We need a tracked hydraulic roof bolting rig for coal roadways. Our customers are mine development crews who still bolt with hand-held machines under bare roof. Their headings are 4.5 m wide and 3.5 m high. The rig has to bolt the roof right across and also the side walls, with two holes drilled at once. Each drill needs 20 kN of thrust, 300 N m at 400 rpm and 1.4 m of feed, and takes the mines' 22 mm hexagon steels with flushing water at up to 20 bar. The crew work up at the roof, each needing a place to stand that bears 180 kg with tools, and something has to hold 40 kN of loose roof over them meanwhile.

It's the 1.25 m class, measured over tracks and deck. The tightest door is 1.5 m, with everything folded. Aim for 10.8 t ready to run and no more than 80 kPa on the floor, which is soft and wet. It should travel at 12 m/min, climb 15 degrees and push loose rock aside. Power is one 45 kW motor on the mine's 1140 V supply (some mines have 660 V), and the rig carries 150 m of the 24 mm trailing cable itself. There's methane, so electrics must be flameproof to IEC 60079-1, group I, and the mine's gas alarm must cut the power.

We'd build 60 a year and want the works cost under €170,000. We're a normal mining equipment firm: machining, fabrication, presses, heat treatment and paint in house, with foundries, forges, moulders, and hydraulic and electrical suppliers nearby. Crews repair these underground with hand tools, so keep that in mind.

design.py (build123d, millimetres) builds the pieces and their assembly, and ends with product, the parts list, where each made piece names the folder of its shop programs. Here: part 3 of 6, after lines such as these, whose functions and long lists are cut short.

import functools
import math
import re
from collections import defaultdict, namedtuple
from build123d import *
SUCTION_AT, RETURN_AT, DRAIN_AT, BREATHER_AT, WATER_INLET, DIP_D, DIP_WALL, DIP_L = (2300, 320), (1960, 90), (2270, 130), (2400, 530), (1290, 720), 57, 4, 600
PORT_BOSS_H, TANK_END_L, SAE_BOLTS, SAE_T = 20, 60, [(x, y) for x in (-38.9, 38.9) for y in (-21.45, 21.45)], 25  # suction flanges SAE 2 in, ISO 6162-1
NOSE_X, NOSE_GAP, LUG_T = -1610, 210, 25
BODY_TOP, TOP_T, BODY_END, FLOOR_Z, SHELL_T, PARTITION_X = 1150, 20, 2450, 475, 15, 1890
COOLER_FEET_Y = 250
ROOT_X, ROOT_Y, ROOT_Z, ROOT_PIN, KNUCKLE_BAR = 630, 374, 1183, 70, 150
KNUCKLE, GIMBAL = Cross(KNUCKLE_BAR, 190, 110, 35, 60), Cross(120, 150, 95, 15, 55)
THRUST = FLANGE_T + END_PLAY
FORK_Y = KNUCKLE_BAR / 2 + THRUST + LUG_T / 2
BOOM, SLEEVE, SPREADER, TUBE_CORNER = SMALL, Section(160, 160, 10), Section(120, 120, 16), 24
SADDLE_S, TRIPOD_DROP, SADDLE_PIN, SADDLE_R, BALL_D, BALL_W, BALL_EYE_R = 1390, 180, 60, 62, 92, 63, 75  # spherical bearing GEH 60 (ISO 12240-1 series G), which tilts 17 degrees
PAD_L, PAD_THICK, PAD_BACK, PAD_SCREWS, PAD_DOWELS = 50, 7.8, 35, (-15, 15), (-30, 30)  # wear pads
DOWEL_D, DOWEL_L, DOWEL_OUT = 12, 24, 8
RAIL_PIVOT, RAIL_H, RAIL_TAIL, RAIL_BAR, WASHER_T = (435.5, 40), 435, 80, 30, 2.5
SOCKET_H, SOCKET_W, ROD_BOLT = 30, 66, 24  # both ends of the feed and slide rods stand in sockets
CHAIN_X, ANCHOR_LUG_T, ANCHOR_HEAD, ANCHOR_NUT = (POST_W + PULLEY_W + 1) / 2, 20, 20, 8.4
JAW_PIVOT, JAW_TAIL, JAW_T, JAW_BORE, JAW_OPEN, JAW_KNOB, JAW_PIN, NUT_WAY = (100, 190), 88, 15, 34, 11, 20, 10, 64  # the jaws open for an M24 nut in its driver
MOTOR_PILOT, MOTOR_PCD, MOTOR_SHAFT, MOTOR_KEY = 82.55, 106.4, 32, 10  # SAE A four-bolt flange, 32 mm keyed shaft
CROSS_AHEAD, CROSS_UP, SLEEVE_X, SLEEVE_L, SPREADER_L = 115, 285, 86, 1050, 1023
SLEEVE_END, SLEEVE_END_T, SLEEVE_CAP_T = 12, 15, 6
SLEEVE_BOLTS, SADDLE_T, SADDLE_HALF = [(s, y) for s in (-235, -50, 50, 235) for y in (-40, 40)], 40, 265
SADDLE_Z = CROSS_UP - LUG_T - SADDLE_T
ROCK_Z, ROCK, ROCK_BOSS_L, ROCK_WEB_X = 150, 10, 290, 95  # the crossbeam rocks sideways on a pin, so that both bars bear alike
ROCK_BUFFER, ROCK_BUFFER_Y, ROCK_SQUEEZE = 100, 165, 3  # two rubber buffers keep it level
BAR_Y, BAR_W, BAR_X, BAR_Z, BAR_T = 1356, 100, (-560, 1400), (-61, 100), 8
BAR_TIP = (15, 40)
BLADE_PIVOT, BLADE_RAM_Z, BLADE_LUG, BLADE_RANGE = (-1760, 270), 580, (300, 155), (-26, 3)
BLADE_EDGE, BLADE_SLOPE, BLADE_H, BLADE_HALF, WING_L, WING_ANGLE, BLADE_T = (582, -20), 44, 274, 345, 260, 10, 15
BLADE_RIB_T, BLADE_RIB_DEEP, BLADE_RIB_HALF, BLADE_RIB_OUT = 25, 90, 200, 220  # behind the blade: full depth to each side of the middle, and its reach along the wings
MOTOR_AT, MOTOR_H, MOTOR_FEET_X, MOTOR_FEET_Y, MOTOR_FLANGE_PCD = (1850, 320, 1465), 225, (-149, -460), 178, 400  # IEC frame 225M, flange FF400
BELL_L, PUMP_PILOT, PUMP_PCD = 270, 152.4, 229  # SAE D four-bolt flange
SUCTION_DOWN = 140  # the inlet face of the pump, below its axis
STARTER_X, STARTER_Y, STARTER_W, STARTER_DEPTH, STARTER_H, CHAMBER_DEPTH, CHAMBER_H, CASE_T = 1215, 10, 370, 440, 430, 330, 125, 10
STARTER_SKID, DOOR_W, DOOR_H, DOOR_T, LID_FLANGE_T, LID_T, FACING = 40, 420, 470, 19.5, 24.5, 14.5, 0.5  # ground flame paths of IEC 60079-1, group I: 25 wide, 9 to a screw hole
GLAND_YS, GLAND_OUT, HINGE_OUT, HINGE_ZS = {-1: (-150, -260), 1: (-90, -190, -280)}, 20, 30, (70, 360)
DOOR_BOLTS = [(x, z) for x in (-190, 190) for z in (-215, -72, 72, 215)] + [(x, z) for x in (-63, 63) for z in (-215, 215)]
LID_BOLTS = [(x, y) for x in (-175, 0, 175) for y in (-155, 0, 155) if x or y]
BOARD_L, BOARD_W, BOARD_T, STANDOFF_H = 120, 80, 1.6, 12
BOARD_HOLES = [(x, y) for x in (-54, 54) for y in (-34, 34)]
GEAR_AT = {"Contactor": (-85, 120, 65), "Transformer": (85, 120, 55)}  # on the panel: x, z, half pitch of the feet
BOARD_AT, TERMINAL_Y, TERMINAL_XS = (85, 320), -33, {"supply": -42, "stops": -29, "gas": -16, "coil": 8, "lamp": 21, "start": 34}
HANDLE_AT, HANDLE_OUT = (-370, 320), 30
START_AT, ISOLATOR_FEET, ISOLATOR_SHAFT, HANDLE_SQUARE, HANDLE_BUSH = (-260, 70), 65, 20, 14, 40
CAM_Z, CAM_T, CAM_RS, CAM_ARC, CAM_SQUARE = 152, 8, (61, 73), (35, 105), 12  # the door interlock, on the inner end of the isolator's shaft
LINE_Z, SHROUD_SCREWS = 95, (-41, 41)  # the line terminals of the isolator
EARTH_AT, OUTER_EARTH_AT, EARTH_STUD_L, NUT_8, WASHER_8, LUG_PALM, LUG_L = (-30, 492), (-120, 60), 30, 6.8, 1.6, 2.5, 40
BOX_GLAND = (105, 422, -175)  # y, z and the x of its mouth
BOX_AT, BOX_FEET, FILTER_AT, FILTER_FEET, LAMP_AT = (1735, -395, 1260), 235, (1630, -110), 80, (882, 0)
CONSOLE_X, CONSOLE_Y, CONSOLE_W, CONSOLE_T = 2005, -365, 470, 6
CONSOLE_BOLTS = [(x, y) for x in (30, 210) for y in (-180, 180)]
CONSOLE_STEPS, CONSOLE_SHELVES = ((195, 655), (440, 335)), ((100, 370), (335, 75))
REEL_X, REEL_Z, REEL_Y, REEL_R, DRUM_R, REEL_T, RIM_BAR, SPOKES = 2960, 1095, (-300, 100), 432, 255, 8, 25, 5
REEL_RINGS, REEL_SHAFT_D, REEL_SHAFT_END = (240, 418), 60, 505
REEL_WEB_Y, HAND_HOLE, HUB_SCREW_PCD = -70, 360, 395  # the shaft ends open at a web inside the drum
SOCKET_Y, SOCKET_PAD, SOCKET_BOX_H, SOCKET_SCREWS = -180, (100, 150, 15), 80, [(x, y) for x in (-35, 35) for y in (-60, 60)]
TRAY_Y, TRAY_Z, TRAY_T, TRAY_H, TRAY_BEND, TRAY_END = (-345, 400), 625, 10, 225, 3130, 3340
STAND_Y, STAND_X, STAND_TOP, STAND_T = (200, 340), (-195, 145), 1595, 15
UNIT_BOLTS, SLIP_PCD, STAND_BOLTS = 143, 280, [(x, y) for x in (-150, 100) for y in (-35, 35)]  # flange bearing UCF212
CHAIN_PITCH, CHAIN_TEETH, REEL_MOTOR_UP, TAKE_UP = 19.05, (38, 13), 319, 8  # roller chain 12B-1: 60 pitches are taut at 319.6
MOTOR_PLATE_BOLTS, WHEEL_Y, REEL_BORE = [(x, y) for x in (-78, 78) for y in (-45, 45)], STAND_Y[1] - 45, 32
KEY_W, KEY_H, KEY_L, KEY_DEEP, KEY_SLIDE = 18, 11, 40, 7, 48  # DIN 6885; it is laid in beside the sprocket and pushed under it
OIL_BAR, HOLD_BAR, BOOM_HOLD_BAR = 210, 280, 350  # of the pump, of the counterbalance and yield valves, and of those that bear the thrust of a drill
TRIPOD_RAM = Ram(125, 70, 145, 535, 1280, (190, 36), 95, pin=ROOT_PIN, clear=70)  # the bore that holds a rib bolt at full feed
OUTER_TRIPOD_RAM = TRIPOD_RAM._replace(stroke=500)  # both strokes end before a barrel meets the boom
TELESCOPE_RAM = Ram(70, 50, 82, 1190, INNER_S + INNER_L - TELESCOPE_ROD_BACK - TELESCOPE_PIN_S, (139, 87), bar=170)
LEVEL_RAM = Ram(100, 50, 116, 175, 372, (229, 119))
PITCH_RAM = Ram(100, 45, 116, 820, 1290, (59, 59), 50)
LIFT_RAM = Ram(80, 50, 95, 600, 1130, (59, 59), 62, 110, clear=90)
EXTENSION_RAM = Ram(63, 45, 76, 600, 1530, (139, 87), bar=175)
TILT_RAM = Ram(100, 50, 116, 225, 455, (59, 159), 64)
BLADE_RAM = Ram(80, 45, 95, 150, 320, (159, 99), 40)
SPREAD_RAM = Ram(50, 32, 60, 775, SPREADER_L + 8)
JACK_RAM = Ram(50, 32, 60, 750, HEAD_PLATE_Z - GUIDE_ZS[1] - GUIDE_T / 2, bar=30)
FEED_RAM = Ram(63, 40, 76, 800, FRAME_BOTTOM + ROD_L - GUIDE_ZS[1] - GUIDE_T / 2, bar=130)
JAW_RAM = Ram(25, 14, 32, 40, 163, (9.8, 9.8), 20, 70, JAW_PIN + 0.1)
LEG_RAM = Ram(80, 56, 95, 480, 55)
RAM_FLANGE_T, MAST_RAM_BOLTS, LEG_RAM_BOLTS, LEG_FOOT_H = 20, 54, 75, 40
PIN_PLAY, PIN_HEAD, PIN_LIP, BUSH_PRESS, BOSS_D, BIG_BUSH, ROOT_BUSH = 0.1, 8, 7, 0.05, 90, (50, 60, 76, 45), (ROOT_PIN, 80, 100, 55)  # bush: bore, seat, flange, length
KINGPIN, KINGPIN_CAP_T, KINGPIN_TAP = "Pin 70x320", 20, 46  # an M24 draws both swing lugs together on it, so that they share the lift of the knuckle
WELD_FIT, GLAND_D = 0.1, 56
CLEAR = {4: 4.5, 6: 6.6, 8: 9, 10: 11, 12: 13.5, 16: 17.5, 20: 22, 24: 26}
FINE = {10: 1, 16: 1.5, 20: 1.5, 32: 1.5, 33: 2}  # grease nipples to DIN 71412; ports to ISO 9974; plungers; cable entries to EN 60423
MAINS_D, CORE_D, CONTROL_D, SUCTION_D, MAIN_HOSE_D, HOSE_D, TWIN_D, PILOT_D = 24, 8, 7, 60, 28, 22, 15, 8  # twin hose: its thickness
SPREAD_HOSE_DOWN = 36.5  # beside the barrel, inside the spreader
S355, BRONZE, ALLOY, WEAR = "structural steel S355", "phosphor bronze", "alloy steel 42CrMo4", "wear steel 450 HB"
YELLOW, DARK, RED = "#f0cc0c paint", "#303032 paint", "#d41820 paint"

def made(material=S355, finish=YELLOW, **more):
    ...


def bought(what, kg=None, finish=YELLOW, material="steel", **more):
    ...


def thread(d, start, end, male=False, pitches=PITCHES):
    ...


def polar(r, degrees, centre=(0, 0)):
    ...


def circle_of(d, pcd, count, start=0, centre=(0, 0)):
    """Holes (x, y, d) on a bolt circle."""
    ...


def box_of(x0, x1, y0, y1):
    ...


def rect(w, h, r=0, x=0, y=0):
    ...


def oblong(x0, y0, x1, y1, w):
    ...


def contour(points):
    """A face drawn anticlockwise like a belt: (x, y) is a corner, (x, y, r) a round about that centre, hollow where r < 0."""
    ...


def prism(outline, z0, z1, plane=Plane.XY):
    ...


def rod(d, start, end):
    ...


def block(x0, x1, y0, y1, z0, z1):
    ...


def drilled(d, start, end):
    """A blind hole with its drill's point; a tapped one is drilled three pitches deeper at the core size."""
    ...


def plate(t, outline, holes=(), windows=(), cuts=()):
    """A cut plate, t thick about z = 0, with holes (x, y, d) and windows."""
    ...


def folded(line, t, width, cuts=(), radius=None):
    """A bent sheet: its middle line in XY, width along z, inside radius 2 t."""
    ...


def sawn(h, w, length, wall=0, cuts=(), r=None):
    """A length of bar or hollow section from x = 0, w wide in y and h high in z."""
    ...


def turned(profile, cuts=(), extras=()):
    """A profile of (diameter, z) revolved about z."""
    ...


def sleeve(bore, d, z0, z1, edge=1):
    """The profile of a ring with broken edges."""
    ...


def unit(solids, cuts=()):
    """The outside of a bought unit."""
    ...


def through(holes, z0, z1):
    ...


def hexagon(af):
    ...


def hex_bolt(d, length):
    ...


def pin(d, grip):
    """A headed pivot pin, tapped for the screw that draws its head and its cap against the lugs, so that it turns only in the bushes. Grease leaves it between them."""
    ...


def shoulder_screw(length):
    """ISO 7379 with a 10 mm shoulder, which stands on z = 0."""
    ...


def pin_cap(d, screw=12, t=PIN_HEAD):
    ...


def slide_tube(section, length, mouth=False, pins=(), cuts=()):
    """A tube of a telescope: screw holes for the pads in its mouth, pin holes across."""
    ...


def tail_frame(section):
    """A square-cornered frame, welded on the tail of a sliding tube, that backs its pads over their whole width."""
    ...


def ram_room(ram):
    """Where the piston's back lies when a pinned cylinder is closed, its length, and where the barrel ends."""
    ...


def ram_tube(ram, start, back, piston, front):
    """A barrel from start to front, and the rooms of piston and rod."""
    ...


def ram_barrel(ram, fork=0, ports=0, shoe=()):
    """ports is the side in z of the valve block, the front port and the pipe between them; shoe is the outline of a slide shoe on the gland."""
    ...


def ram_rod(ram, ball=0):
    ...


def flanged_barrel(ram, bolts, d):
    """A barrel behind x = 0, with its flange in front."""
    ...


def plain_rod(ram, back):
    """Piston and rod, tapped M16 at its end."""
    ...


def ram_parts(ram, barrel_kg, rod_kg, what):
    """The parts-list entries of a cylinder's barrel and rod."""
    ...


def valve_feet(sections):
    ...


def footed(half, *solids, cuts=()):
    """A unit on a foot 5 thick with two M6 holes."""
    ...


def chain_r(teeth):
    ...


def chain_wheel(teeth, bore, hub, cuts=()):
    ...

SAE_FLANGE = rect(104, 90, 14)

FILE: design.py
@made()
def make_rocker_lug():
    return plate(LUG_T, [(0, 0, 55), (65, SADDLE_Z - ROCK_Z), (-65, SADDLE_Z - ROCK_Z)], [(0, 0, 50)])


@made()
def make_buffer_shelf():
    root = FORK_Y + LUG_T / 2 - ROCK_BUFFER_Y
    return plate(20, [(-65, root), (65, root), (0, 0, 55)], [(0, 0, 16)])


@bought("rubber buffer 100 x 100 with M16 stud, 55 Shore A, 550 N/mm", 1.3, "black rubber", "rubber NR", threads=[thread(16, (0, 0, 0), (0, 0, -41), male=True)])
def make_rocker_buffer():
    return turned([(0, -41), (16, -41), (16, 0), (ROCK_BUFFER, 0), (ROCK_BUFFER, ROCK_BUFFER - 4), (ROCK_BUFFER - 8, ROCK_BUFFER), (0, ROCK_BUFFER)])


@made()
def make_cross_saddle():
    return plate(SADDLE_T, rect(ROCK_BOSS_L + 2 * (THRUST + LUG_T), 2 * SADDLE_HALF, 15), [(x + dx, s, CLEAR[20]) for x in (-SLEEVE_X, SLEEVE_X) for s, dx in SLEEVE_BOLTS])


@made()
def make_cross_sleeve():
    return slide_tube(SLEEVE, SLEEVE_L, mouth=True)


@made()
def make_sleeve_foot():  # takes the bolts, and backs the wall under the lower pad
    holes = [(SLEEVE_L / 2 + s, y, 20) for s, y in SLEEVE_BOLTS] + [(SLEEVE_L - PAD_BACK, y, 22) for y in PAD_SCREWS]
    return plate(LUG_T, box_of(0, SLEEVE_L, -70, 70), holes)


@made()
def make_sleeve_cap():  # the two make the flat top of the crossbeam, with the pad screws sunk in it
    return plate(SLEEVE_CAP_T, box_of(0, SLEEVE_L, 1 - SLEEVE_X, SLEEVE_X - 1), [(SLEEVE_L - PAD_BACK, y, 22) for y in PAD_SCREWS])


@made()
def make_sleeve_end():
    inside = SLEEVE.w - 2 * SLEEVE.wall - WELD_FIT
    return plate(SLEEVE_END_T, rect(inside, inside, SLEEVE.wall), [(0, 0, CLEAR[16]), (0, -SPREAD_HOSE_DOWN, 18)])


@made()
def make_spreader():
    return slide_tube(SPREADER, SPREADER_L - PAD_L)


@made()
def make_spreader_tail():
    return tail_frame(SPREADER)


BAR_LINE = [(BAR_X[0], BAR_TIP[1]), (BAR_X[0] + 110, BAR_Z[1]), (BAR_X[1] - 150, BAR_Z[1]), (BAR_X[1], BAR_TIP[1])]
BAR_KEEL = [(BAR_X[0], BAR_TIP[0]), (BAR_X[0] + 380, BAR_Z[0]), (200, BAR_Z[0]), (BAR_X[1], BAR_TIP[0])]


def bar_side(d):
    return plate(BAR_T, [*BAR_KEEL, *BAR_LINE[::-1]], [(x, 0, d) for x in (-SLEEVE_X, SLEEVE_X)])


@made()
def make_bar_inner_side():
    return bar_side(CLEAR[16])


@made()
def make_bar_outer_side():
    return bar_side(38)


@made()
def make_bar_top():
    return folded([(x, z - BAR_T / 2 - 0.8) for x, z in BAR_LINE], BAR_T, BAR_W - 2 * BAR_T)


@made()
def make_bar_bottom():
    return folded([(x, z + 4) for x, z in BAR_KEEL], 6, BAR_W - 2 * BAR_T)


# ---- Blade
@made()
def make_blade():
    tip = polar(WING_L, WING_ANGLE, (BLADE_HALF, 0))
    trims = []
    for s in (-1, 1):
        wing = Plane((s * BLADE_HALF, 0, 0), x_dir=(s * (tip[0] - BLADE_HALF), tip[1], 0), z_dir=(s * tip[1], BLADE_HALF - tip[0], 0))
        for way, cut in ((1, 68), (-1, 43)):
            edge = way * s * BLADE_H / 2
            corner = Wire.make_polygon([(12, edge), (WING_L, edge - way * s * cut), (WING_L + 20, edge), (WING_L, edge + way * s * 20)])
            trims.append(Solid.extrude(wing.offset(-20) * Face(corner), wing.z_dir * 40))
    return folded([(-tip[0], tip[1]), (-BLADE_HALF, 0), (BLADE_HALF, 0), tip], BLADE_T, BLADE_H, trims, radius=25)


def on_blade(up, back):
    """A point of the blade's side view: up its face from the edge, and behind it."""
    return polar(back, 270 - BLADE_SLOPE, polar(up, 180 - BLADE_SLOPE, BLADE_EDGE))


@made()
def make_blade_rib():  # it runs through both arms and out along the wings
    knee = (BLADE_HALF + BLADE_T / 2 * math.tan(math.radians(WING_ANGLE / 2)), -BLADE_T / 2)
    tip = polar(BLADE_RIB_OUT, WING_ANGLE, knee)
    half = [(BLADE_RIB_HALF, knee[1] - BLADE_RIB_DEEP), polar(20, WING_ANGLE - 90, tip), tip, knee]
    return plate(BLADE_RIB_T, half + [(-x, y) for x, y in half[::-1]])


@made()
def make_blade_arm():
    low, high = ((BLADE_H + s * (BLADE_RIB_T + WELD_FIT)) / 2 for s in (-1, 1))
    slot = [on_blade(up, BLADE_T + back) for up, back in ((low, 0), (low, BLADE_RIB_DEEP), (high, BLADE_RIB_DEEP), (high, 0))]
    return plate(LUG_T, [(0, 0, 62), on_blade(25, BLADE_T), *slot, on_blade(BLADE_H - 20, BLADE_T), (*BLADE_LUG, 42), (215, 75)], [(0, 0, BOSS_D + WELD_FIT), (*BLADE_LUG, 40)])

@made()
def make_blade_arm_cover():
    return plate(10, rect(160, 100))


# ---- Power pack
MOTOR = "flameproof induction motor 45 kW, 660/1140 V, 1480 rpm, frame 225M B35"
FLANGE_BOLTS = circle_of(16, MOTOR_FLANGE_PCD, 8, 22.5)
ALONG_X, TERMINAL_ENTRY = Plane.YZ.location, (-270, -185, 325)


@bought(MOTOR, 370, material="cast iron", threads=[thread(16, (0, y, z), (-24, y, z)) for y, z, _ in FLANGE_BOLTS])
def make_main_motor():
    shell = [(0, -930), (400, -930), (470, -890), (470, -660), (410, -660), (410, -60), (380, -24), (500, -24), (500, 0), (350, 0), (350, 5), (0, 5)]
    fins = [Rot(a, 0, 0) * block(-650, -70, -4, 4, 195, 236) for a in range(-100, 101, 10) if abs(a) > 5]
    feet = [block(-500, -110, y - 40, y + 40, -MOTOR_H, 25 - MOTOR_H) for y in (-MOTOR_FEET_Y, MOTOR_FEET_Y)] + [block(-480, -130, -145, 145, 10 - MOTOR_H, -120)]
    terminals = Pos(-270, 0, 0) * turned([(0, 190), (150, 190), (150, 255), (230, 275), (230, 385), (270, 385), (270, 415), (0, 415)])
    fittings = [rod(75, (-270, 0, TERMINAL_ENTRY[2]), TERMINAL_ENTRY), Pos(-470, 0, 262) * Rot(90, 0, 0) * Solid.make_torus(32, 11), rod(44, (-470, 0, 200), (-470, 0, 236))]
    fittings += [*through(circle_of(16, 245, 6, 30, (-270, 0)), 410, 421), Rot(35, 0, 0) * block(-250, -110, -45, 45, 190, 240)]  # lid screws and rating plate
    holes = through([(x, y, 19) for x in MOTOR_FEET_X for y in (-MOTOR_FEET_Y, MOTOR_FEET_Y)], -MOTOR_H, 25 - MOTOR_H)
    rooms = [rod(240, (-600, 0, 0), (-130, 0, 0)), rod(65.1, (-680, 0, 0), (5, 0, 0)), rod(340, (-930, 0, 0), (-915, 0, 0)), *(rod(16, (-24, y, z), (0, y, z)) for y, z, _ in FLANGE_BOLTS)]
    return unit([*(ALONG_X * turned(shell)).solids(), *fins, *feet, *terminals.solids(), *fittings], holes + rooms)


@bought(MOTOR, 130, "steel")
def make_motor_rotor():
    return unit([rod(238, (-599.8, 0, 0), (-130.2, 0, 0)), rod(65, (-675, 0, 0), (0, 0, 0)), rod(60, (0, 0, 0), (140, 0, 0)), block(15, 125, -9, 9, 0, 34)])


@bought("jaw coupling size 65, bores 60 and 45, keyed", 12, "steel")
def make_coupling():
    bores = [rod(60, (50, 0, 0), (141, 0, 0)), block(50, 141, -9, 9, 0, 34.4), rod(45, (175, 0, 0), (250, 0, 0)), block(175, 250, -6, 6, 0, 26.4)]
    return unit([rod(115, (50, 0, 0), (250, 0, 0)), rod(135, (120, 0, 0), (195, 0, 0))], bores)


PUMP_BOLTS = circle_of(16, PUMP_PCD, 4, 45)


@bought("bell housing FF400 to SAE D", 38, material="cast iron", threads=[thread(16, (x, y, BELL_L), (x, y, BELL_L - 25)) for x, y, _ in PUMP_BOLTS])
def make_bell_housing():
    profile = [(350.1, 0), (450, 0), (450, 25), (365, 25), (330, 60), (320, BELL_L), (PUMP_PILOT + 0.1, BELL_L), (PUMP_PILOT + 0.1, BELL_L - 25), (290, BELL_L - 25), (300, 50), (350.1, 10)]
    return turned(profile, through([(x, y, CLEAR[16]) for x, y, _ in FLANGE_BOLTS], 0, 25) + through(PUMP_BOLTS, BELL_L - 25, BELL_L))


PUMP = "load-sensing axial piston pump 130 mL, 210 bar, power-limited, with pilot gear pump"
INLET = Plane((0, -SUCTION_DOWN, SUCTION_AT[0] - MOTOR_AT[0] - BELL_L), x_dir=(0, 0, 1), z_dir=(0, 1, 0))


@bought(PUMP, 75, material="cast iron", threads=[thread(12, *(INLET.from_local_coords((x, y, z)) for z in (0, 22))) for x, y in SAE_BOLTS])
def make_pump():
    solids = [prism(rect(210, 210, 25), 0, 25), rod(PUMP_PILOT, (0, 0, -12), (0, 0, 0)), rod(195, (0, 0, 0), (0, 0, 120)), prism(rect(215, 230, 50), 120, 330), prism(rect(170, 180, 30), 330, 400), prism(rect(130, 150, 40), 400, 560)]
    fittings = [block(-35, 35, 100, 160, 150, 290), rod(34, (0, 150, 190), (0, 235, 190)), prism(SAE_FLANGE, 0, 60, INLET), rod(56, (-135, 0, 250), (0, 0, 250))]
    inlet = [prism([(x, y, d / 2)], 0, 22, INLET) for x, y, d in [(0, 0, 50), *((x, y, 12) for x, y in SAE_BOLTS)]]
    return unit(solids + fittings, [*inlet, rod(50.1, (0, 0, -12), (0, 0, 300)), rod(130.1, (0, 0, 150), (0, 0, 260)), *through([(x, y, CLEAR[16]) for x, y, _ in PUMP_BOLTS], 0, 25)])


@bought(PUMP, 13, "steel")
def make_pump_shaft():
    return unit([rod(50, (0, 0, -12), (0, 0, 299.9)), rod(130, (0, 0, 150.1), (0, 0, 259.9)), rod(45, (0, 0, -90), (0, 0, 0)), block(-6, 6, 0, 26, -85, -25)])


MOTOR_RAIL_H = MOTOR_AT[2] - MOTOR_H - BODY_TOP


@made()
def make_motor_rail():
    top = MOTOR_RAIL_H / 2
    return sawn(MOTOR_RAIL_H, 70, 400, cuts=[drilled(16, (505 + x, 0, top), (505 + x, 0, top - 30)) for x in MOTOR_FEET_X])


@bought("high-pressure filter 10 micron with manifold, load-sense shuttle valves and clogging indicator", 38, "grey steel")
def make_filter():
    solids = [block(-FILTER_FEET - 18, FILTER_FEET + 18, -40, 40, 0, 15), rod(120, (0, 0, 0), (0, 0, 450)), block(-62, 62, -100, 110, 450, 550), *(rod(30, (0, y, 550), (0, y, 572)) for y in (-60, 70))]
    return unit(solids, through([(x, 0, CLEAR[12]) for x in (-FILTER_FEET, FILTER_FEET)], 0, 15))


@bought("shell and tube oil cooler 15 kW, water-cooled", 42)
def make_cooler():
    feet = [block(-118, 118, y - 25, y + 25, 0, 15) for y in (-COOLER_FEET_Y, COOLER_FEET_Y)] + [block(-50, 50, y - 8, y + 8, 0, 60) for y in (-COOLER_FEET_Y, COOLER_FEET_Y)]
    shell = [rod(150, (0, -360, 100), (0, 360, 100)), *(rod(175, (0, y, 100), (0, y + 40, 100)) for y in (-380, 340)), *(rod(45, (0, y, 100), (0, y, 200)) for y in (-180, 180))]
    return unit(feet + shell, through([(x, y, CLEAR[12]) for x in (-100, 100) for y in (-COOLER_FEET_Y, COOLER_FEET_Y)], 0, 15))


# ---- Starter (x across, y from the back wall, z from the floor of the case)
CASE_IN, CASE_TOP = STARTER_W - 2 * CASE_T, STARTER_H + CHAMBER_H
GLAND_Z = STARTER_H + CHAMBER_H / 2


@made()
def make_starter_skid():
    return sawn(STARTER_SKID, 50, STARTER_DEPTH - 40)


def starter_wall(s, holes=()):
    outline = [(-STARTER_DEPTH, 0), (0, 0), (0, CASE_TOP), (-CHAMBER_DEPTH, CASE_TOP), (-CHAMBER_DEPTH, STARTER_H), (-STARTER_DEPTH, STARTER_H)]
    return plate(CASE_T, outline, [*holes, *((y, GLAND_Z, GLAND_D + WELD_FIT) for y in GLAND_YS[s])])


@made()
def make_starter_side():
    return starter_wall(1)


@made()
def make_control_side():
    return starter_wall(-1, [(*HANDLE_AT, HANDLE_BUSH + WELD_FIT), (*START_AT, 20)])


@made()
def make_handle_bush():  # the flame path round the isolator's shaft, 40 long
    return turned([(ISOLATOR_SHAFT, -CASE_T), (HANDLE_BUSH, -CASE_T), (HANDLE_BUSH, 0), (50, 0), (50, HANDLE_OUT - 1), (48, HANDLE_OUT), (ISOLATOR_SHAFT, HANDLE_OUT)])


@made()
def make_isolator_pad():
    return plate(CASE_T, rect(70, 160, 8), [(0, 0, HANDLE_BUSH + 6), *((0, s * ISOLATOR_FEET, 6) for s in (-1, 1))])


@made()
def make_hinge_lug():
    return plate(20, [(0, 0, 20), (HINGE_OUT - 8, 2), (HINGE_OUT, 2), (HINGE_OUT, DOOR_T)], [(0, 0, 16.5)])


@made()
def make_starter_floor():
    return plate(CASE_T, box_of(-CASE_IN / 2, CASE_IN / 2, -STARTER_DEPTH, -CASE_T))


@made()
def make_starter_roof():
    return plate(CASE_T, box_of(-CASE_IN / 2, CASE_IN / 2, -STARTER_DEPTH, -CASE_T), windows=[rect(300, 210, 20, 0, -165)])


@made()
def make_starter_back():
    return plate(CASE_T, box_of(-CASE_IN / 2, CASE_IN / 2, 0, CASE_TOP))


@made()
def make_chamber_front():
    return plate(CASE_T, rect(CASE_IN, CHAMBER_H))


@made()
def make_door_flange():
    return plate(DOOR_T, rect(DOOR_W, DOOR_H, 15), [(x, z, 12) for x, z in DOOR_BOLTS], [rect(CASE_IN - 20, STARTER_H - 50, 15)])


@made()
def make_starter_door():
    return plate(DOOR_T, rect(DOOR_W, DOOR_H, 15), [(x, z, CLEAR[12]) for x, z in DOOR_BOLTS])


@made()
def make_door_panel():
    return plate(15, rect(DOOR_W - 85, DOOR_H - 85, 15))


@made()
def make_door_rib():
    return plate(10, rect(130, 24, 6))


@made()
def make_lid_flange():
    blind = [drilled(8, (x, y, LID_FLANGE_T / 2), (x, y, LID_FLANGE_T / 2 - 13)) for x, y in LID_BOLTS]
    return plate(LID_FLANGE_T, rect(STARTER_W + 10, CHAMBER_DEPTH + 10, 10), windows=[rect(CASE_IN - 30, CHAMBER_DEPTH - 50, 15)], cuts=blind)


@made()
def make_starter_lid():
    return plate(LID_T, rect(STARTER_W + 10, CHAMBER_DEPTH + 10, 10), [(x, y, CLEAR[8]) for x, y in LID_BOLTS])


@made()
def make_gland():  # welded in, and tapped M32 x 1.5 for the sealing gland
    return turned([(32, -CASE_T), (GLAND_D, -CASE_T), (GLAND_D, 0), (70, 0), (70, GLAND_OUT - 2), (66, GLAND_OUT), (32, GLAND_OUT)])


def sealing_gland(cable_d):
    """Stud, hexagon, body with its rubber ring, and the cap nut that clamps the cable."""
    return unit([rod(32, (0, 0, -16), (0, 0, 0)), prism(hexagon(46), 0, 12), rod(42, (0, 0, 0), (0, 0, 30)), prism(hexagon(46), 26, 44)], [rod(cable_d, (0, 0, -16), (0, 0, 44))])


ENTRY = [thread(32, (0, 0, 0), (0, 0, -16), True, FINE)]


@bought("flameproof cable gland Ex d I, M32 x 1.5, for cable of 20 to 26 mm, with clamp", 0.4, threads=ENTRY)
def make_mains_gland():
    return sealing_gland(MAINS_D)


@bought("flameproof cable gland Ex d I, M32 x 1.5, for cable of 6 to 10 mm, with clamp", 0.5, threads=ENTRY)
def make_control_gland():
    return sealing_gland(CONTROL_D)


@made()
def make_gear_panel():
    feet = [(x, z + s * half, 6) for x, z, half in GEAR_AT.values() for s in (-1, 1)]
    return plate(CASE_T, box_of(-160, 160, 30, STARTER_H - 30), feet + [(BOARD_AT[0] + x, BOARD_AT[1] + z, 4) for x, z in BOARD_HOLES])


ISOLATOR = "three-pole rotary isolator 1140 V 80 A with detent and end stops, shaft through both ends"
SHAFT_END = -2 * CASE_T - HANDLE_OUT - 1  # where the square begins


@bought(ISOLATOR, 3, "grey plastic", "PBT-GF30", threads=[thread(4, (60, y, LINE_Z), (51, y, LINE_Z)) for y in SHROUD_SCREWS])
def make_isolator():
    screws = [rod(4, (60, y, LINE_Z), (51, y, LINE_Z)) for y in SHROUD_SCREWS]
    return footed(ISOLATOR_FEET, block(-60, 60, -50, 50, 0, 140), cuts=[rod(ISOLATOR_SHAFT, (0, 0, 0), (0, 0, 140)), rod(60.1, (0, 0, 30), (0, 0, 110)), *screws])


CAM_END = CAM_Z + CAM_T - 0.5


@bought(ISOLATOR, 0.8, "steel", threads=[thread(8, (0, 0, SHAFT_END - 15), (0, 0, SHAFT_END)), thread(8, (0, 0, CAM_END), (0, 0, CAM_END - 19))])
def make_isolator_rotor():
    squares = [prism(rect(HANDLE_SQUARE, HANDLE_SQUARE), SHAFT_END - 15, SHAFT_END), prism(rect(CAM_SQUARE, CAM_SQUARE), CAM_Z, CAM_END)]
    solids = [rod(ISOLATOR_SHAFT - PIN_PLAY, (0, 0, SHAFT_END), (0, 0, CAM_Z)), rod(60, (0, 0, 30.1), (0, 0, 109.9)), *squares]
    return unit(solids, [rod(8, (0, 0, SHAFT_END - 15), (0, 0, SHAFT_END)), rod(8, (0, 0, CAM_END - 19), (0, 0, CAM_END))])


@made(finish="zinc steel")
def make_interlock_cam():  # drawn off; switched on, its finger stands in the catch of the door
    (inner, outer), (root, tip) = CAM_RS, CAM_ARC
    with BuildPart() as part:
        with BuildSketch():
            Circle(outer)
            Circle(inner, mode=Mode.SUBTRACT)
            Polygon((0, 0), polar(2 * outer, root), polar(2 * outer, tip), align=None, mode=Mode.INTERSECT)
            add(contour([(0, 0, 17), (*polar(outer - 9, root + 3), 8)]))
            Rectangle(CAM_SQUARE + 0.2, CAM_SQUARE + 0.2, mode=Mode.SUBTRACT)
        extrude(amount=CAM_T)
    return part.part


@made()
def make_door_catch():  # x runs from the isolator's shaft to the door
    (inner, outer), door = CAM_RS, STARTER_DEPTH + DOOR_T + HANDLE_AT[0]
    return plate(CAM_T, box_of(inner - 13, door, -15, 15), windows=[box_of(inner - 3, outer + 2, -CAM_T / 2 - 2, CAM_T / 2 + 2)])


@bought("terminal shroud IP2X for the line side of the isolator, 1140 V", 0.06, "clear", "PC")
def make_terminal_shroud():  # the sheath of the mains cable runs into it
    solids = [prism(rect(96, 84, 4), 0, 2), prism(rect(64, 84, 4), 0, 40)]
    return unit(solids, [prism(rect(60, 80, 2), 0, 38), *through([(0, 0, MAINS_D + 1), *((x, 0, CLEAR[4]) for x in SHROUD_SCREWS)], 0, 40)])


@bought("earth stud: weld stud M8 x 30, ISO 13918 PT, stainless steel", 0.01, "stainless steel", "stainless steel 304", threads=[thread(8, (0, 0, 0), (0, 0, EARTH_STUD_L), male=True)])
def make_earth_stud():  # masked when the case is painted
    return turned([(0, 0), (8, 0), (8, EARTH_STUD_L - 0.8), (6.4, EARTH_STUD_L), (0, EARTH_STUD_L)])


@bought("tubular crimp lug 16 mm2, M8, tinned copper", 0.012, "tin", "copper")
def make_earth_lug():
    barrel = CORE_D / 2 + 0.5
    return unit([prism([(0, 0, 8), (22, -3), (22, 3)], 0, LUG_PALM), rod(2 * barrel, (20, 0, barrel), (LUG_L, 0, barrel))], [rod(8.4, (0, 0, 0), (0, 0, LUG_PALM))])


@bought("padlockable isolator handle with 14 mm square socket", 0.7)
def make_isolator_handle():
    solids = [rod(44, (0, 0, SHAFT_END - 22), (0, 0, SHAFT_END)), rod(20, (0, 0, SHAFT_END - 11), (0, -170, SHAFT_END - 11))]
    return unit(solids, [prism(rect(HANDLE_SQUARE + 0.1, HANDLE_SQUARE + 0.1), SHAFT_END - 16, SHAFT_END), rod(CLEAR[8], (0, 0, SHAFT_END - 22), (0, 0, SHAFT_END))])


@bought("vacuum contactor 1140 V 80 A with overload relay, coil 24 V 15 W", 5, "black plastic", "PBT-GF30")
def make_contactor():
    return footed(GEAR_AT["Contactor"][2], block(-70, 70, -50, 50, 0, 80), *(rod(40, (x, 0, 80), (x, 0, 160)) for x in (-46, 0, 46)))


@bought("control transformer 1140/660 V with rectifier and fuses, 24 V DC 100 W", 4.5, "grey steel")
def make_transformer():
    return footed(GEAR_AT["Transformer"][2], block(-55, 55, -25, 25, 0, 110), block(-35, 35, -42, 42, 20, 90))


@made("FR4", "green")
def make_interlock_board():
    with BuildPart() as part:
        with BuildSketch():
            Rectangle(BOARD_L, BOARD_W)
            with Locations(*BOARD_HOLES):
                Circle(4.3 / 2, mode=Mode.SUBTRACT)
        extrude(amount=BOARD_T)
    return part.part


@bought("hexagon standoff M4 x 12, male and female", 0.004, "brass", "brass", threads=[thread(4, (0, 0, 0), (0, 0, -8), male=True), thread(4, (0, 0, STANDOFF_H), (0, 0, 3))])
def make_standoff():
    return unit([prism(hexagon(7), 0, STANDOFF_H), rod(4, (0, 0, -8), (0, 0, 0))], [rod(4, (0, 0, 3), (0, 0, STANDOFF_H))])


@bought("flameproof methane cut-off and alarm unit, 24 V 10 W", 95)
def make_monitor_box():
    solids = [block(-BOX_FEET - 15, BOX_FEET + 15, -70, 70, 0, 15), prism(rect(420, 270, 12), 0, 320), block(-215, 215, -150, -130, 5, 325), prism(rect(300, 230, 10, 15, 20), 320, 455), prism(rect(322, 250, 10, 15, 20), 455, 470)]
    solids += [rod(d, (-135, y, BOX_GLAND[1]), (x, y, BOX_GLAND[1])) for y in (-45, 30, BOX_GLAND[0]) for d, x in ((44, -155), (32, BOX_GLAND[2]))]
    solids += through([(15 + x, 20 + y, 13) for x in (-145, 0, 145) for y in (-110, 110)], 465, 475) + through([(x, -140, 13) for x in range(-180, 181, 90)], 320, 330)  # screws of lid and door
    return unit(solids, through([(x, y, CLEAR[12]) for x in (-BOX_FEET, BOX_FEET) for y in (-35, 35)], 0, 15))


BOX_UP = BOX_AT[2] - BODY_TOP


@made()
def make_box_stand():
    feet = [rod(12, (y, BOX_UP - 12, x), (y, BOX_UP + 2, x)) for x in (-BOX_FEET, BOX_FEET) for y in (-35, 35)]
    return folded([(-75, 0), (-75, BOX_UP - 5), (75, BOX_UP - 5), (75, 0)], 10, 2 * BOX_FEET + 40, feet)


LAMP_UP = 425


@made()
def make_lamp_stand():
    return folded([(50, -78), (-75, -78), (-75, 78), (50, 78)], 8, LAMP_UP)


@made()
def make_lamp_shelf():
    return plate(10, rect(170, 190, 8), [(55, y, 6) for y in (-55, 55)] + [(10, 25, 18)])


@made()
def make_lamp_hood():
    return folded([(-88, 0), (-88, 148), (88, 148), (88, 0)], 6, 156, radius=20)


@bought("flameproof LED headlamp 24 V 20 W", 3.5, DARK, "aluminium")
def make_lamp():
    return footed(55, block(-15, 15, -15, 15, 0, 40), rod(90, (-100, 0, 72), (15, 0, 72)), rod(130, (-135, 0, 72), (-90, 0, 72)))


@made()
def make_console_side():
    (x1, z1), (x2, z2) = CONSOLE_STEPS
    slots = [oblong(45, z, 135, z, 26) for z in range(72, 530, 113)] + [oblong(275, z, 390, z, 30) for z in range(62, 290, 110)]
    return plate(CONSOLE_T, [(0, 0), (x2, 0), (x2, z2), (x1 + 45, z2), (x1, z1), (0, z1)], windows=slots)


@made()
def make_console_cover():
    (x1, z1), (x2, z2), t = *CONSOLE_STEPS, CONSOLE_T
    line = [(0, z1 - t / 2), (x1 - t / 2, z1 - t / 2), (x1 + 45 - t / 2, z2 - t / 2), (x2 - t / 2, z2 - t / 2), (x2 - t / 2, 0)]
    riser = Plane((x1 + 15, z1 - 130, 0), x_dir=(0, 0, 1), z_dir=(z1 - z2, 45, 0))
    levers = prism(rect(130, 330, 10, CONSOLE_SHELVES[1][1] + 155), x2 - 10, x2 + 5, Plane.YZ)  # of the lower valve
    return folded(line, t, CONSOLE_W - 2 * t, [prism(rect(330, 130, 10), -15, 15, riser), block(x1 + 85, x1 + 165, z2 - 10, z2 + 5, -150, 150), levers])


@made()
def make_console_floor():
    return plate(10, box_of(0, 240, CONSOLE_T - CONSOLE_W / 2, CONSOLE_W / 2 - CONSOLE_T), [(x, y, CLEAR[12]) for x, y in CONSOLE_BOLTS])


@made()
def make_console_shelf():
    return plate(10, rect(CONSOLE_W - 2 * CONSOLE_T, 160), [(x, y, 10) for x, y in valve_feet(6)], [rect(290, 50, 15)])


# ---- Cable reel
TRAY_W = TRAY_Y[1] - TRAY_Y[0]
STAND_MID, STAND_W = sum(STAND_Y) / 2, STAND_Y[1] - STAND_Y[0]
STAND_FOOT = TRAY_Z + 15


@made()
def make_tray_side():
    top = TRAY_Z + TRAY_H
    return plate(15, [(BODY_END, TRAY_Z - 20), (TRAY_BEND - 80, TRAY_Z + 270, 290), (TRAY_END + 15, top - 20), (TRAY_END + 15, top), (BODY_END, top)])


@made()
def make_tray_floor():
    z = TRAY_Z - TRAY_T / 2
    holes = [rod(CLEAR[12], (REEL_X + x, z - 10, sum(TRAY_Y) / 2 - STAND_MID - y), (REEL_X + x, z + 10, sum(TRAY_Y) / 2 - STAND_MID - y)) for x, y in STAND_BOLTS]
    return folded([(BODY_END, z), (TRAY_BEND, z), (TRAY_END, TRAY_Z + TRAY_H - 10)], TRAY_T, TRAY_W, holes, radius=40)


UNIT_HOLES = [(x * UNIT_BOLTS / 2, y * UNIT_BOLTS / 2) for x in (-1, 1) for y in (-1, 1)]


def stand_side(holes):
    return plate(STAND_T, box_of(*STAND_X, STAND_FOOT - REEL_Z, STAND_TOP - REEL_Z), [(0, 0, 70), *((x, y, 16) for x, y in UNIT_HOLES), *holes])


@made()
def make_stand_inner_side():
    return stand_side([])


@made()
def make_stand_outer_side():
    return stand_side([(0, REEL_MOTOR_UP, 60), *((x, REEL_MOTOR_UP + y, 12) for x, y in MOTOR_PLATE_BOLTS), *circle_of(8, SLIP_PCD, 4, 45)])


@made()
def make_motor_plate():  # slides on its slots to take up the chain
    slots = [oblong(x, y - TAKE_UP, x, y + TAKE_UP, CLEAR[12]) for x, y in MOTOR_PLATE_BOLTS]
    return plate(STAND_T, rect(200, 150, 10), [(0, 0, MOTOR_PILOT + 0.3), *circle_of(12, MOTOR_PCD, 4, 45)], slots)


@made()
def make_stand_end():
    return plate(10, rect(STAND_W - STAND_T, STAND_TOP - STAND_FOOT))


@made()
def make_stand_foot():
    return plate(15, box_of(STAND_X[0] - 10, STAND_X[1], -STAND_W / 2 - 18, STAND_W / 2 + 18), [(x, y, 12) for x, y in STAND_BOLTS])


STAND_LID_XS = (STAND_X[0] + 25, STAND_X[1] - 25)


@made()
def make_stand_cleat():
    return plate(15, rect(30, STAND_W - STAND_T), [(0, 0, 8)])


@made()
def make_stand_lid():
    return plate(10, rect(STAND_X[1] - STAND_X[0] + 30, STAND_W + 60, 10, sum(STAND_X) / 2), [(x, 0, CLEAR[8]) for x in STAND_LID_XS])


@made()
def make_reel_flange():
    return plate(REEL_T, [(0, 0, REEL_R)], [(0, 0, REEL_SHAFT_D + WELD_FIT)])


@made()
def make_reel_face():  # the near flange, with a hand hole under the hub cover
    return plate(REEL_T, [(0, 0, REEL_R)], [(0, 0, HAND_HOLE), *circle_of(6, HUB_SCREW_PCD, 6)])


DRUM_W, DRUM_T, DRUM_HOLE = REEL_Y[1] - REEL_Y[0] - REEL_T, 6, 72
SOCKET_OFF = sum(REEL_Y) / 2 - SOCKET_Y
SOCKET_SEAT = math.sqrt((DRUM_R - DRUM_T) ** 2 - (SOCKET_PAD[0] / 2) ** 2) - SOCKET_PAD[2]  # from the axis


@made()
def make_reel_drum():
    return turned([(2 * r, z) for r, z in box_of(DRUM_R - DRUM_T, DRUM_R, -DRUM_W / 2, DRUM_W / 2)], [rod(DRUM_HOLE, (0, 0, SOCKET_OFF), (0, -DRUM_R - 1, SOCKET_OFF))])


@made()
def make_reel_web():
    return plate(REEL_T, [(0, 0, DRUM_R - DRUM_T - WELD_FIT)], [(0, 0, REEL_SHAFT_D + WELD_FIT)])


@made()
def make_socket_pad():
    return plate(SOCKET_PAD[2], rect(*SOCKET_PAD[:2]), [(0, 0, DRUM_HOLE), *((x, y, 8) for x, y in SOCKET_SCREWS)])


@bought("flameproof cable socket Ex d I, 3 poles and earth, 1140 V 80 A, on its terminal chamber with screwed lid and M32 entry", 4.5, threads=[thread(32, (0, 0, SOCKET_BOX_H), (0, 0, SOCKET_BOX_H - 18), pitches=FINE)])
def make_drum_socket():  # its lid faces the hand hole
    mouth = SOCKET_SEAT - DRUM_R - 45
    lid = [block(-45, 45, -52, -40, 12, SOCKET_BOX_H), *(rod(10, (x, -58, z), (x, -50, z)) for x in (-18, 18) for z in (22, SOCKET_BOX_H - 10))]
    solids = [prism(rect(*SOCKET_PAD[:2], 10), 0, 10), prism(rect(90, 90, 6), 0, SOCKET_BOX_H), *lid, rod(DRUM_HOLE - 2, (0, 0, mouth), (0, 0, 0))]
    return unit(solids, [rod(50, (0, 0, mouth), (0, 0, mouth + 25)), rod(32, (0, 0, SOCKET_BOX_H - 18), (0, 0, SOCKET_BOX_H)), *through([(x, y, CLEAR[8]) for x, y in SOCKET_SCREWS], 0, 10)])


def reel_ring(r):
    with BuildPart() as part:
        Torus(r, RIM_BAR / 2)
    return part.part


@made()
def make_reel_rim():
    return reel_ring(REEL_RINGS[1])


@made()
def make_reel_inner_ring():
    return reel_ring(REEL_RINGS[0])


@made()
def make_reel_spoke():
    return sawn(20, 20, REEL_RINGS[1] - REEL_RINGS[0] - RIM_BAR - 1)


REEL_SHAFT_Y = REEL_WEB_Y - 15
REEL_SHAFT_L, KEY_FLOOR, KEY_AT = REEL_SHAFT_END - REEL_SHAFT_Y, REEL_SHAFT_D / 2 - KEY_DEEP, WHEEL_Y + 14 - REEL_SHAFT_Y
KEYWAY = (KEY_AT - KEY_SLIDE - (KEY_L - KEY_W) / 2, KEY_AT + (KEY_L - KEY_W) / 2)  # the centres of its ends


@made(finish="steel")
def make_reel_shaft():
    keyway = prism(oblong(KEYWAY[0], 0, KEYWAY[1], 0, KEY_W), KEY_FLOOR, REEL_SHAFT_D, Plane.ZX)
    return turned(sleeve(REEL_BORE, REEL_SHAFT_D, 0, REEL_SHAFT_L), [keyway])


@bought("parallel key DIN6885 A 18 x 11 x 40, steel C45", 0.056, "steel")
def make_reel_key():
    half = (KEY_L - KEY_W) / 2
    return unit([prism(oblong(-half, 0, half, 0, KEY_W), KEY_FLOOR, KEY_FLOOR + KEY_H, Plane.ZX)])


@made()
def make_reel_hub_cover():
    return plate(6, [(0, 0, REEL_RINGS[0] - 25)], circle_of(CLEAR[6], HUB_SCREW_PCD, 6))


UCF = "flange bearing unit UCF212, 60 mm, with locking collar"


@bought(UCF, 3.5, material="cast iron")
def make_bearing_flange():
    return unit([prism(rect(175, 175, 16), 0, 18), rod(130, (0, 0, 0), (0, 0, 48))], [rod(80.1, (0, 0, 0), (0, 0, 48)), *through([(x, y, 19) for x, y in UNIT_HOLES], 0, 18)])


@bought(UCF, 1.2, "steel")
def make_bearing_insert():
    return turned([(REEL_SHAFT_D, 4), (80, 4), (80, 48.1), (88, 48.1), (88, 66), (REEL_SHAFT_D, 66)])


SLIP = "flameproof slip ring Ex d I, 4 ways, 1140 V 80 A, with a potted, sheathed tail on its rotor"


@bought(SLIP, 24)
def make_slip_ring_case():
    profile = [(254, 0), (304, 0), (304, 12), (262, 12), (262, 90), (200, 110), (200, 260), (0, 260), (0, 240.1), (110.1, 240.1), (110.1, 95), (254, 80)]
    return turned(profile, through(circle_of(CLEAR[8], SLIP_PCD, 4, 45), 0, 12))


@bought(SLIP, 6, "copper")
def make_slip_ring_rotor():
    bore = REEL_SHAFT_D - 0.04
    return turned([(bore, 100), (110, 100), (110, 240), (0, 240), (0, 160), (bore, 160)])


@bought("sprocket 12B-1, 38 teeth, bore 60 with keyway", 5.5, "steel", threads=[thread(8, (0, 50, 24), (0, KEY_FLOOR + KEY_H, 24))])
def make_reel_sprocket():
    return chain_wheel(CHAIN_TEETH[0], REEL_SHAFT_D, 100, [block(-KEY_W / 2, KEY_W / 2, 0, KEY_FLOOR + KEY_H + 0.4, -10, 40)])


@bought("sprocket 12B-1, 13 teeth, bore 32 with keyway", 0.7, "steel", threads=[thread(8, (0, 29, 24), (0, MOTOR_SHAFT / 2, 24))])
def make_motor_sprocket():
    return chain_wheel(CHAIN_TEETH[1], MOTOR_SHAFT, 58, [block(0, MOTOR_SHAFT / 2 + 3.3, -MOTOR_KEY / 2, MOTOR_KEY / 2, -10, 40)])


@bought("roller chain 12B-1, 60 pitches", 1, "grey steel")
def make_reel_chain():
    big, small = map(chain_r, CHAIN_TEETH)
    loop = lambda more: [(0, 0, big + more), (0, REEL_MOTOR_UP, small + more)]
    plates = [prism(loop(8), z, z + 2.5).cut(prism(loop(-8), z, z + 2.5)) for z in (-8.5, 6)]
    lean = math.degrees(math.asin((big - small) / REEL_MOTOR_UP))
    run = [polar(CHAIN_PITCH * k, 90 + lean, polar(big, lean)) for k in range(3, 15)]
    return unit(plates + through([(s * x, y, 12) for x, y in run for s in (-1, 1)], -7, 7))


# ---- Cylinders
TRIPOD_FITTINGS = f"fork and PTFE-lined spherical bearing, counterbalance valves and barrel for {BOOM_HOLD_BAR} bar"
RAMS = {
    "tripod": ram_parts(TRIPOD_RAM, 62, 33, TRIPOD_FITTINGS),
    "outer tripod": ram_parts(OUTER_TRIPOD_RAM, 62, 33, TRIPOD_FITTINGS),
    "telescope": ram_parts(TELESCOPE_RAM, 28, 23, "cross tubes, slide shoe on the gland, fed through the rod, counterbalance valve"),
    "level": ram_parts(LEVEL_RAM, 15, 8, "cross tubes, pendulum levelling valve, counterbalance valve 280 bar"),
    "pitch": ram_parts(PITCH_RAM, 44, 17, "eyes, pilot check valve, yield valve 280 bar"),
    "lift": ram_parts(LIFT_RAM, 24, 15, "eyes, pilot check valve, yield valve 115 bar"),
    "extension": ram_parts(EXTENSION_RAM, 31, 13, "cross tubes, fed through the rod, pilot check valve, yield valve 180 bar"),
    "tilt": ram_parts(TILT_RAM, 14, 10, "eyes, pilot check valve, yield valve 280 bar"),
    "blade": ram_parts(BLADE_RAM, 9, 5.5, "cross tubes, pilot check valve"),
    "spread": ram_parts(SPREAD_RAM, 8.5, 6.3, "tapped ends"),
    "jack": ram_parts(JACK_RAM, 7.5, 6.8, "front flange, pilot check valve"),
    "feed": ram_parts(FEED_RAM, 12, 10.5, "front flange, counterbalance valve"),
    "jaw": ram_parts(JAW_RAM, 0.5, 0.2, "flat eyes"),
    "leg": ram_parts(LEG_RAM, 13, 13, "front flange, pilot check valve"),
}


@bought(**RAMS["tripod"][0])
def make_tripod_barrel():
    return ram_barrel(TRIPOD_RAM, GIMBAL.w + 2 * THRUST, 1)


@bought(**RAMS["tripod"][1])
def make_tripod_rod():
    return ram_rod(TRIPOD_RAM, BALL_D)


@bought(RAMS["tripod"][1]["what"], 1.4, "chrome")
def make_tripod_ball():
    flats = [rod(BALL_D, (0, 0, s * BALL_W / 2), (0, 0, s * BALL_D)) for s in (-1, 1)]
    return unit([Solid.make_sphere(BALL_D / 2)], [*flats, rod(SADDLE_PIN, (0, 0, -BALL_D), (0, 0, BALL_D))])


@bought(**RAMS["outer tripod"][0])
def make_outer_tripod_barrel():
    return ram_barrel(OUTER_TRIPOD_RAM, GIMBAL.w + 2 * THRUST, 1)


@bought(**RAMS["outer tripod"][1])
def make_outer_tripod_rod():
    return ram_rod(OUTER_TRIPOD_RAM, BALL_D)


@bought(RAMS["outer tripod"][1]["what"], 1.4, "chrome")
def make_outer_tripod_ball():
    return make_tripod_ball()


@bought(**RAMS["telescope"][0])
def make_telescope_barrel():  # the inner boom guides the shoe at every reach, so that the cylinder cannot bow
    return ram_barrel(TELESCOPE_RAM, shoe=rect(BOOM.w - 2 * BOOM.wall - 2, BOOM.h - 2 * BOOM.wall - 2, 12))


@bought(**RAMS["telescope"][1])
def make_telescope_rod():
    return ram_rod(TELESCOPE_RAM)


@bought(**RAMS["level"][0])
def make_level_barrel():
    return ram_barrel(LEVEL_RAM)


@bought(**RAMS["level"][1])
def make_level_rod():
    return ram_rod(LEVEL_RAM)


@bought(**RAMS["pitch"][0])
def make_pitch_barrel():
    return ram_barrel(PITCH_RAM, ports=-1)


@bought(**RAMS["pitch"][1])
def make_pitch_rod():
    return ram_rod(PITCH_RAM)


@bought(**RAMS["lift"][0])
def make_lift_barrel():
    return ram_barrel(LIFT_RAM, ports=-1)


@bought(**RAMS["lift"][1])
def make_lift_rod():
    return ram_rod(LIFT_RAM)


@bought(**RAMS["extension"][0])
def make_extension_barrel():
    return ram_barrel(EXTENSION_RAM)


@bought(**RAMS["extension"][1])
def make_extension_rod():
    return ram_rod(EXTENSION_RAM)


@bought(**RAMS["tilt"][0])
def make_tilt_barrel():
    return ram_barrel(TILT_RAM)


@bought(**RAMS["tilt"][1])
def make_tilt_rod():
    return ram_rod(TILT_RAM)


@bought(**RAMS["blade"][0])
def make_blade_barrel():
    return ram_barrel(BLADE_RAM)


@bought(**RAMS["blade"][1])
def make_blade_rod():
    return ram_rod(BLADE_RAM)

@bought(**RAMS["jack"][0])
def make_jack_barrel():
    return flanged_barrel(JACK_RAM, MAST_RAM_BOLTS, 10)


@bought(**RAMS["jack"][1])
def make_jack_rod():
    return plain_rod(JACK_RAM, -JACK_RAM.stroke - 90)


@bought(**RAMS["feed"][0])
def make_feed_barrel():
    return flanged_barrel(FEED_RAM, MAST_RAM_BOLTS, 10)


@bought(**RAMS["feed"][1])
def make_feed_rod():
    return plain_rod(FEED_RAM, -FEED_RAM.stroke - 90)


def flat_eye(x, way):
    """The eye of the jaws' cylinder, and its hole."""
    half, root = JAW_RAM.eyes[0] / 2, x + way * (JAW_RAM.neck + 1)
    return prism([(x, 0, 11), (root, -way * 5), (root, way * 5)], -half, half, Plane.XZ), rod(JAW_RAM.pin, (x, -half, 0), (x, half, 0))


@bought(**RAMS["jaw"][0])
def make_jaw_barrel():
    (solids, rooms), (lug, hole) = ram_tube(JAW_RAM, JAW_RAM.neck, *ram_room(JAW_RAM)), flat_eye(0, 1)
    return unit([*solids, lug], [*rooms, hole])


@bought(**RAMS["jaw"][1])
def make_jaw_rod():
    (back, piston, _), (lug, hole) = ram_room(JAW_RAM), flat_eye(JAW_RAM.closed, -1)
    return unit([rod(JAW_RAM.bore - 0.1, (back, 0, 0), (back + piston, 0, 0)), rod(JAW_RAM.rod, (back, 0, 0), (JAW_RAM.closed - JAW_RAM.neck, 0, 0)), lug], [hole])


@bought(**RAMS["leg"][0])
def make_leg_barrel():
    return flanged_barrel(LEG_RAM, LEG_RAM_BOLTS, 12)


@bought(**RAMS["leg"][1])
def make_leg_rod():
    return plain_rod(LEG_RAM, -LEG_RAM.stroke - 90)


SPREAD_BACK = SPREAD_RAM.closed - SPREAD_RAM.stroke - 150


@bought(**RAMS["spread"][0], threads=[thread(16, (0, 0, 0), (30, 0, 0))])
def make_spread_barrel():
    solids, rooms = ram_tube(SPREAD_RAM, 0, SPREAD_BACK, 50, SPREAD_RAM.closed - 30)
    return unit(solids, [*rooms, rod(16, (0, 0, 0), (30, 0, 0))])


@bought(**RAMS["spread"][1])
def make_spread_rod():
    return plain_rod(SPREAD_RAM, SPREAD_BACK)


# ---- Pins and standard parts
@made(finish="zinc steel")
def make_cap_25():
    return pin_cap(25)


@made(finish="zinc steel")
def make_cap_40():
    return pin_cap(40)


@made(finish="zinc steel")
def make_cap_50():
    return pin_cap(50)


@made(finish="zinc steel")
def make_cap_60():
    return pin_cap(60)


@made(finish="zinc steel")
def make_cap_70():
    return pin_cap(70)


@made(ALLOY, "zinc steel")
def make_kingpin_cap():
    return pin_cap(ROOT_PIN, ROD_BOLT, KINGPIN_CAP_T)


def lock_nut(d, af, high, collar):
    return unit([prism(hexagon(af), 0, high), rod(af - 1.5, (0, 0, high), (0, 0, collar))], [rod(d, (0, 0, 0), (0, 0, collar))])


@bought("ISO7040 M12")
def make_nut_m12():
    return lock_nut(12, 18, 10.8, 14.4)


@bought("ISO7040 M16")
def make_nut_m16():
    return lock_nut(16, 24, 14.8, 19.6)


@bought("ISO4032 M10")
def make_nut_m10():
    return unit([prism(hexagon(16), 0, ANCHOR_NUT)], [rod(10, (0, 0, 0), (0, 0, ANCHOR_NUT))])


@bought("ISO4032 M8")
def make_nut_m8():
    return unit([prism(hexagon(13), 0, NUT_8)], [rod(8, (0, 0, 0), (0, 0, NUT_8))])


@bought("ISO7089 M8")
def make_washer_m8():
    return turned(box_of(8.4, 16, 0, WASHER_8))


@bought("ISO4035 M20x1.5")
def make_thin_nut():
    return unit([prism(hexagon(30), 0, 10)], [rod(20, (0, 0, 0), (0, 0, 10))])


GREASE_NIPPLE_D = 10  # thread, major diameter
GREASE_NIPPLE_DEEP = 5.5  # length of the thread
GREASE_NIPPLE_AF = 11  # hexagon, across flats
GREASE_NIPPLE_BODY = 3  # height of the hexagon
GREASE_NIPPLE_ANGLE = 0  # the head's lean from the thread's axis
GREASE_NIPPLE_Z = 3  # height at which the head's axis leaves the thread's
GREASE_NIPPLE_OUT = 0  # along the head's axis to its foot
GREASE_NIPPLE_HEAD = 6.5  # diameter of the head's bead, which the coupler grips


@bought("grease nipple M10x1, DIN 71412 A, straight", 0.006, "zinc steel", threads=[thread(10, (0, 0, 0), (0, 0, -5.5), True, FINE)])
def make_grease_nipple():
    lean = math.radians(GREASE_NIPPLE_ANGLE)
    along = (math.sin(lean), 0, math.cos(lean))
    with BuildPart() as nipple:
        Cylinder(GREASE_NIPPLE_D / 2, GREASE_NIPPLE_DEEP, align=(Align.CENTER, Align.CENTER, Align.MAX))
        chamfer(nipple.edges().group_by(Axis.Z)[0], 0.6)
        with BuildSketch():
            RegularPolygon(GREASE_NIPPLE_AF / 2, 6, major_radius=False, rotation=30)  # a flat faces +x
        extrude(amount=GREASE_NIPPLE_BODY)
        with BuildSketch(Plane(origin=(0, 0, GREASE_NIPPLE_Z), x_dir=(along[2], 0, -along[0]), z_dir=(0, -1, 0))):  # half the head
            f = GREASE_NIPPLE_OUT
            Polygon((0, 0), (3, 0), (3, f), (2.45, f + 1.4), (2.45, f + 2.8), (GREASE_NIPPLE_HEAD / 2, f + 3.8), (GREASE_NIPPLE_HEAD / 2, f + 4.9), (1.6, f + 7.5), (0, f + 7.5), align=None)
        revolve(axis=Axis((0, 0, GREASE_NIPPLE_Z), along))
        with Locations(Plane(origin=(0, 0, GREASE_NIPPLE_Z), x_dir=(along[2], 0, -along[0]), z_dir=along).offset(GREASE_NIPPLE_OUT + 7.5)):
            Cylinder(1, 1, mode=Mode.SUBTRACT)
            with Locations((0, 0, -0.9)):
                Sphere(0.9)  # the ball that closes it
        with Locations((0, 0, -GREASE_NIPPLE_DEEP)):
            Cylinder(1.25, GREASE_NIPPLE_DEEP + GREASE_NIPPLE_Z, align=(Align.CENTER, Align.CENTER, Align.MIN), mode=Mode.SUBTRACT)
    return nipple.part


SHOULDER = [thread(8, (0, 0, 0), (0, 0, -13), male=True)]


@bought("shoulder screw 10 x 10, M8, ISO 7379, 12.9", 0.02, "blackened steel", threads=SHOULDER)
def make_eye_screw():
    return shoulder_screw(10)


@bought("shoulder screw 10 x 16, M8, ISO 7379, 12.9", 0.024, "blackened steel", threads=SHOULDER)
def make_jaw_screw():
    return shoulder_screw(JAW_T + 1)


@bought("NYLON M12")
def make_friction_washer():
    return turned([(13, 0), (24, 0), (24, WASHER_T), (13, WASHER_T)])


@bought("ROD M16x80")
def make_stud():
    return unit([rod(16, (0, 0, -80), (0, 0, 0))])


@bought("ISO4026 M8x16")
def make_set_screw():
    return unit([rod(8, (0, 0, -16), (0, 0, 0))], [prism(hexagon(4), -4.7, 0)])


@bought("ISO2338 12x24")
def make_dowel():
    return turned(sleeve(0, DOWEL_D, 0, DOWEL_L, 0.5))


@made(ALLOY, "zinc steel")
def make_pin_25x120():
    return pin(25, 120)


@made(ALLOY, "zinc steel")
def make_pin_40x100():
    return pin(40, 100)


@made(ALLOY, "zinc steel")
def make_pin_40x120():
    return pin(40, 120)


@made(ALLOY, "zinc steel")
def make_pin_40x150():
    return pin(40, 150)


@made(ALLOY, "zinc steel")
def make_pin_40x160():
    return pin(40, 160)


@made(ALLOY, "zinc steel")
def make_pin_40x210():
    return pin(40, 210)


@made(ALLOY, "zinc steel")
def make_pin_40x260():
    return pin(40, 260)


@made(ALLOY, "zinc steel")
def make_pin_50x210():
    return pin(50, 210)


@made(ALLOY, "zinc steel")
def make_pin_50x260():
    return pin(50, 260)


@made(ALLOY, "zinc steel")
def make_pin_50x350():
    return pin(50, 350)


@made(ALLOY, "zinc steel")
def make_pin_60x200():
    return pin(60, 200)


@made(ALLOY, "zinc steel")
def make_pin_70x190():
    return pin(70, 190)


@made(ALLOY, "zinc steel")
def make_pin_70x210():
    return pin(70, 210)


@made(ALLOY, "zinc steel")
def make_pin_70x240():
    return pin(70, 240)


@made(ALLOY, "zinc steel")
def make_pin_70x320():
    return pin(70, 320)


@bought("ISO4017 M6x12")
def make_bolt_m6x12():
    return hex_bolt(6, 12)


@bought("ISO4017 M8x18")
def make_bolt_m8x18():
    return hex_bolt(8, 18)


@bought("ISO4017 M10x25")
def make_bolt_m10x25():
    return hex_bolt(10, 25)


@bought("ISO4017 M12x25")
def make_bolt_m12x25():
    return hex_bolt(12, 25)


@bought("ISO4017 M12x30")
def make_bolt_m12x30():
    return hex_bolt(12, 30)


@bought("ISO4017 M12x35")
def make_bolt_m12x35():
    return hex_bolt(12, 35)


@bought("ISO4017 M12x60")
def make_bolt_m12x60():
    return hex_bolt(12, 60)


@bought("ISO4017 M16x40")
def make_bolt_m16x40():
    return hex_bolt(16, 40)


@bought("ISO4017 M16x45")
def make_bolt_m16x45():
    return hex_bolt(16, 45)


@bought("ISO4017 M16x50")
def make_bolt_m16x50():
    return hex_bolt(16, 50)


@bought("ISO4017 M16x60")
def make_bolt_m16x60():
    return hex_bolt(16, 60)


@bought("ISO4017 M16x110")
def make_bolt_m16x110():
    return hex_bolt(16, 110)


@bought("ISO4017 M20x50")
def make_bolt_m20x50():
    return hex_bolt(20, 50)


@bought("ISO4017 M20x60")
def make_bolt_m20x60():
    return hex_bolt(20, 60)


@bought("ISO4017 M20x70")
def make_bolt_m20x70():
    return hex_bolt(20, 70)
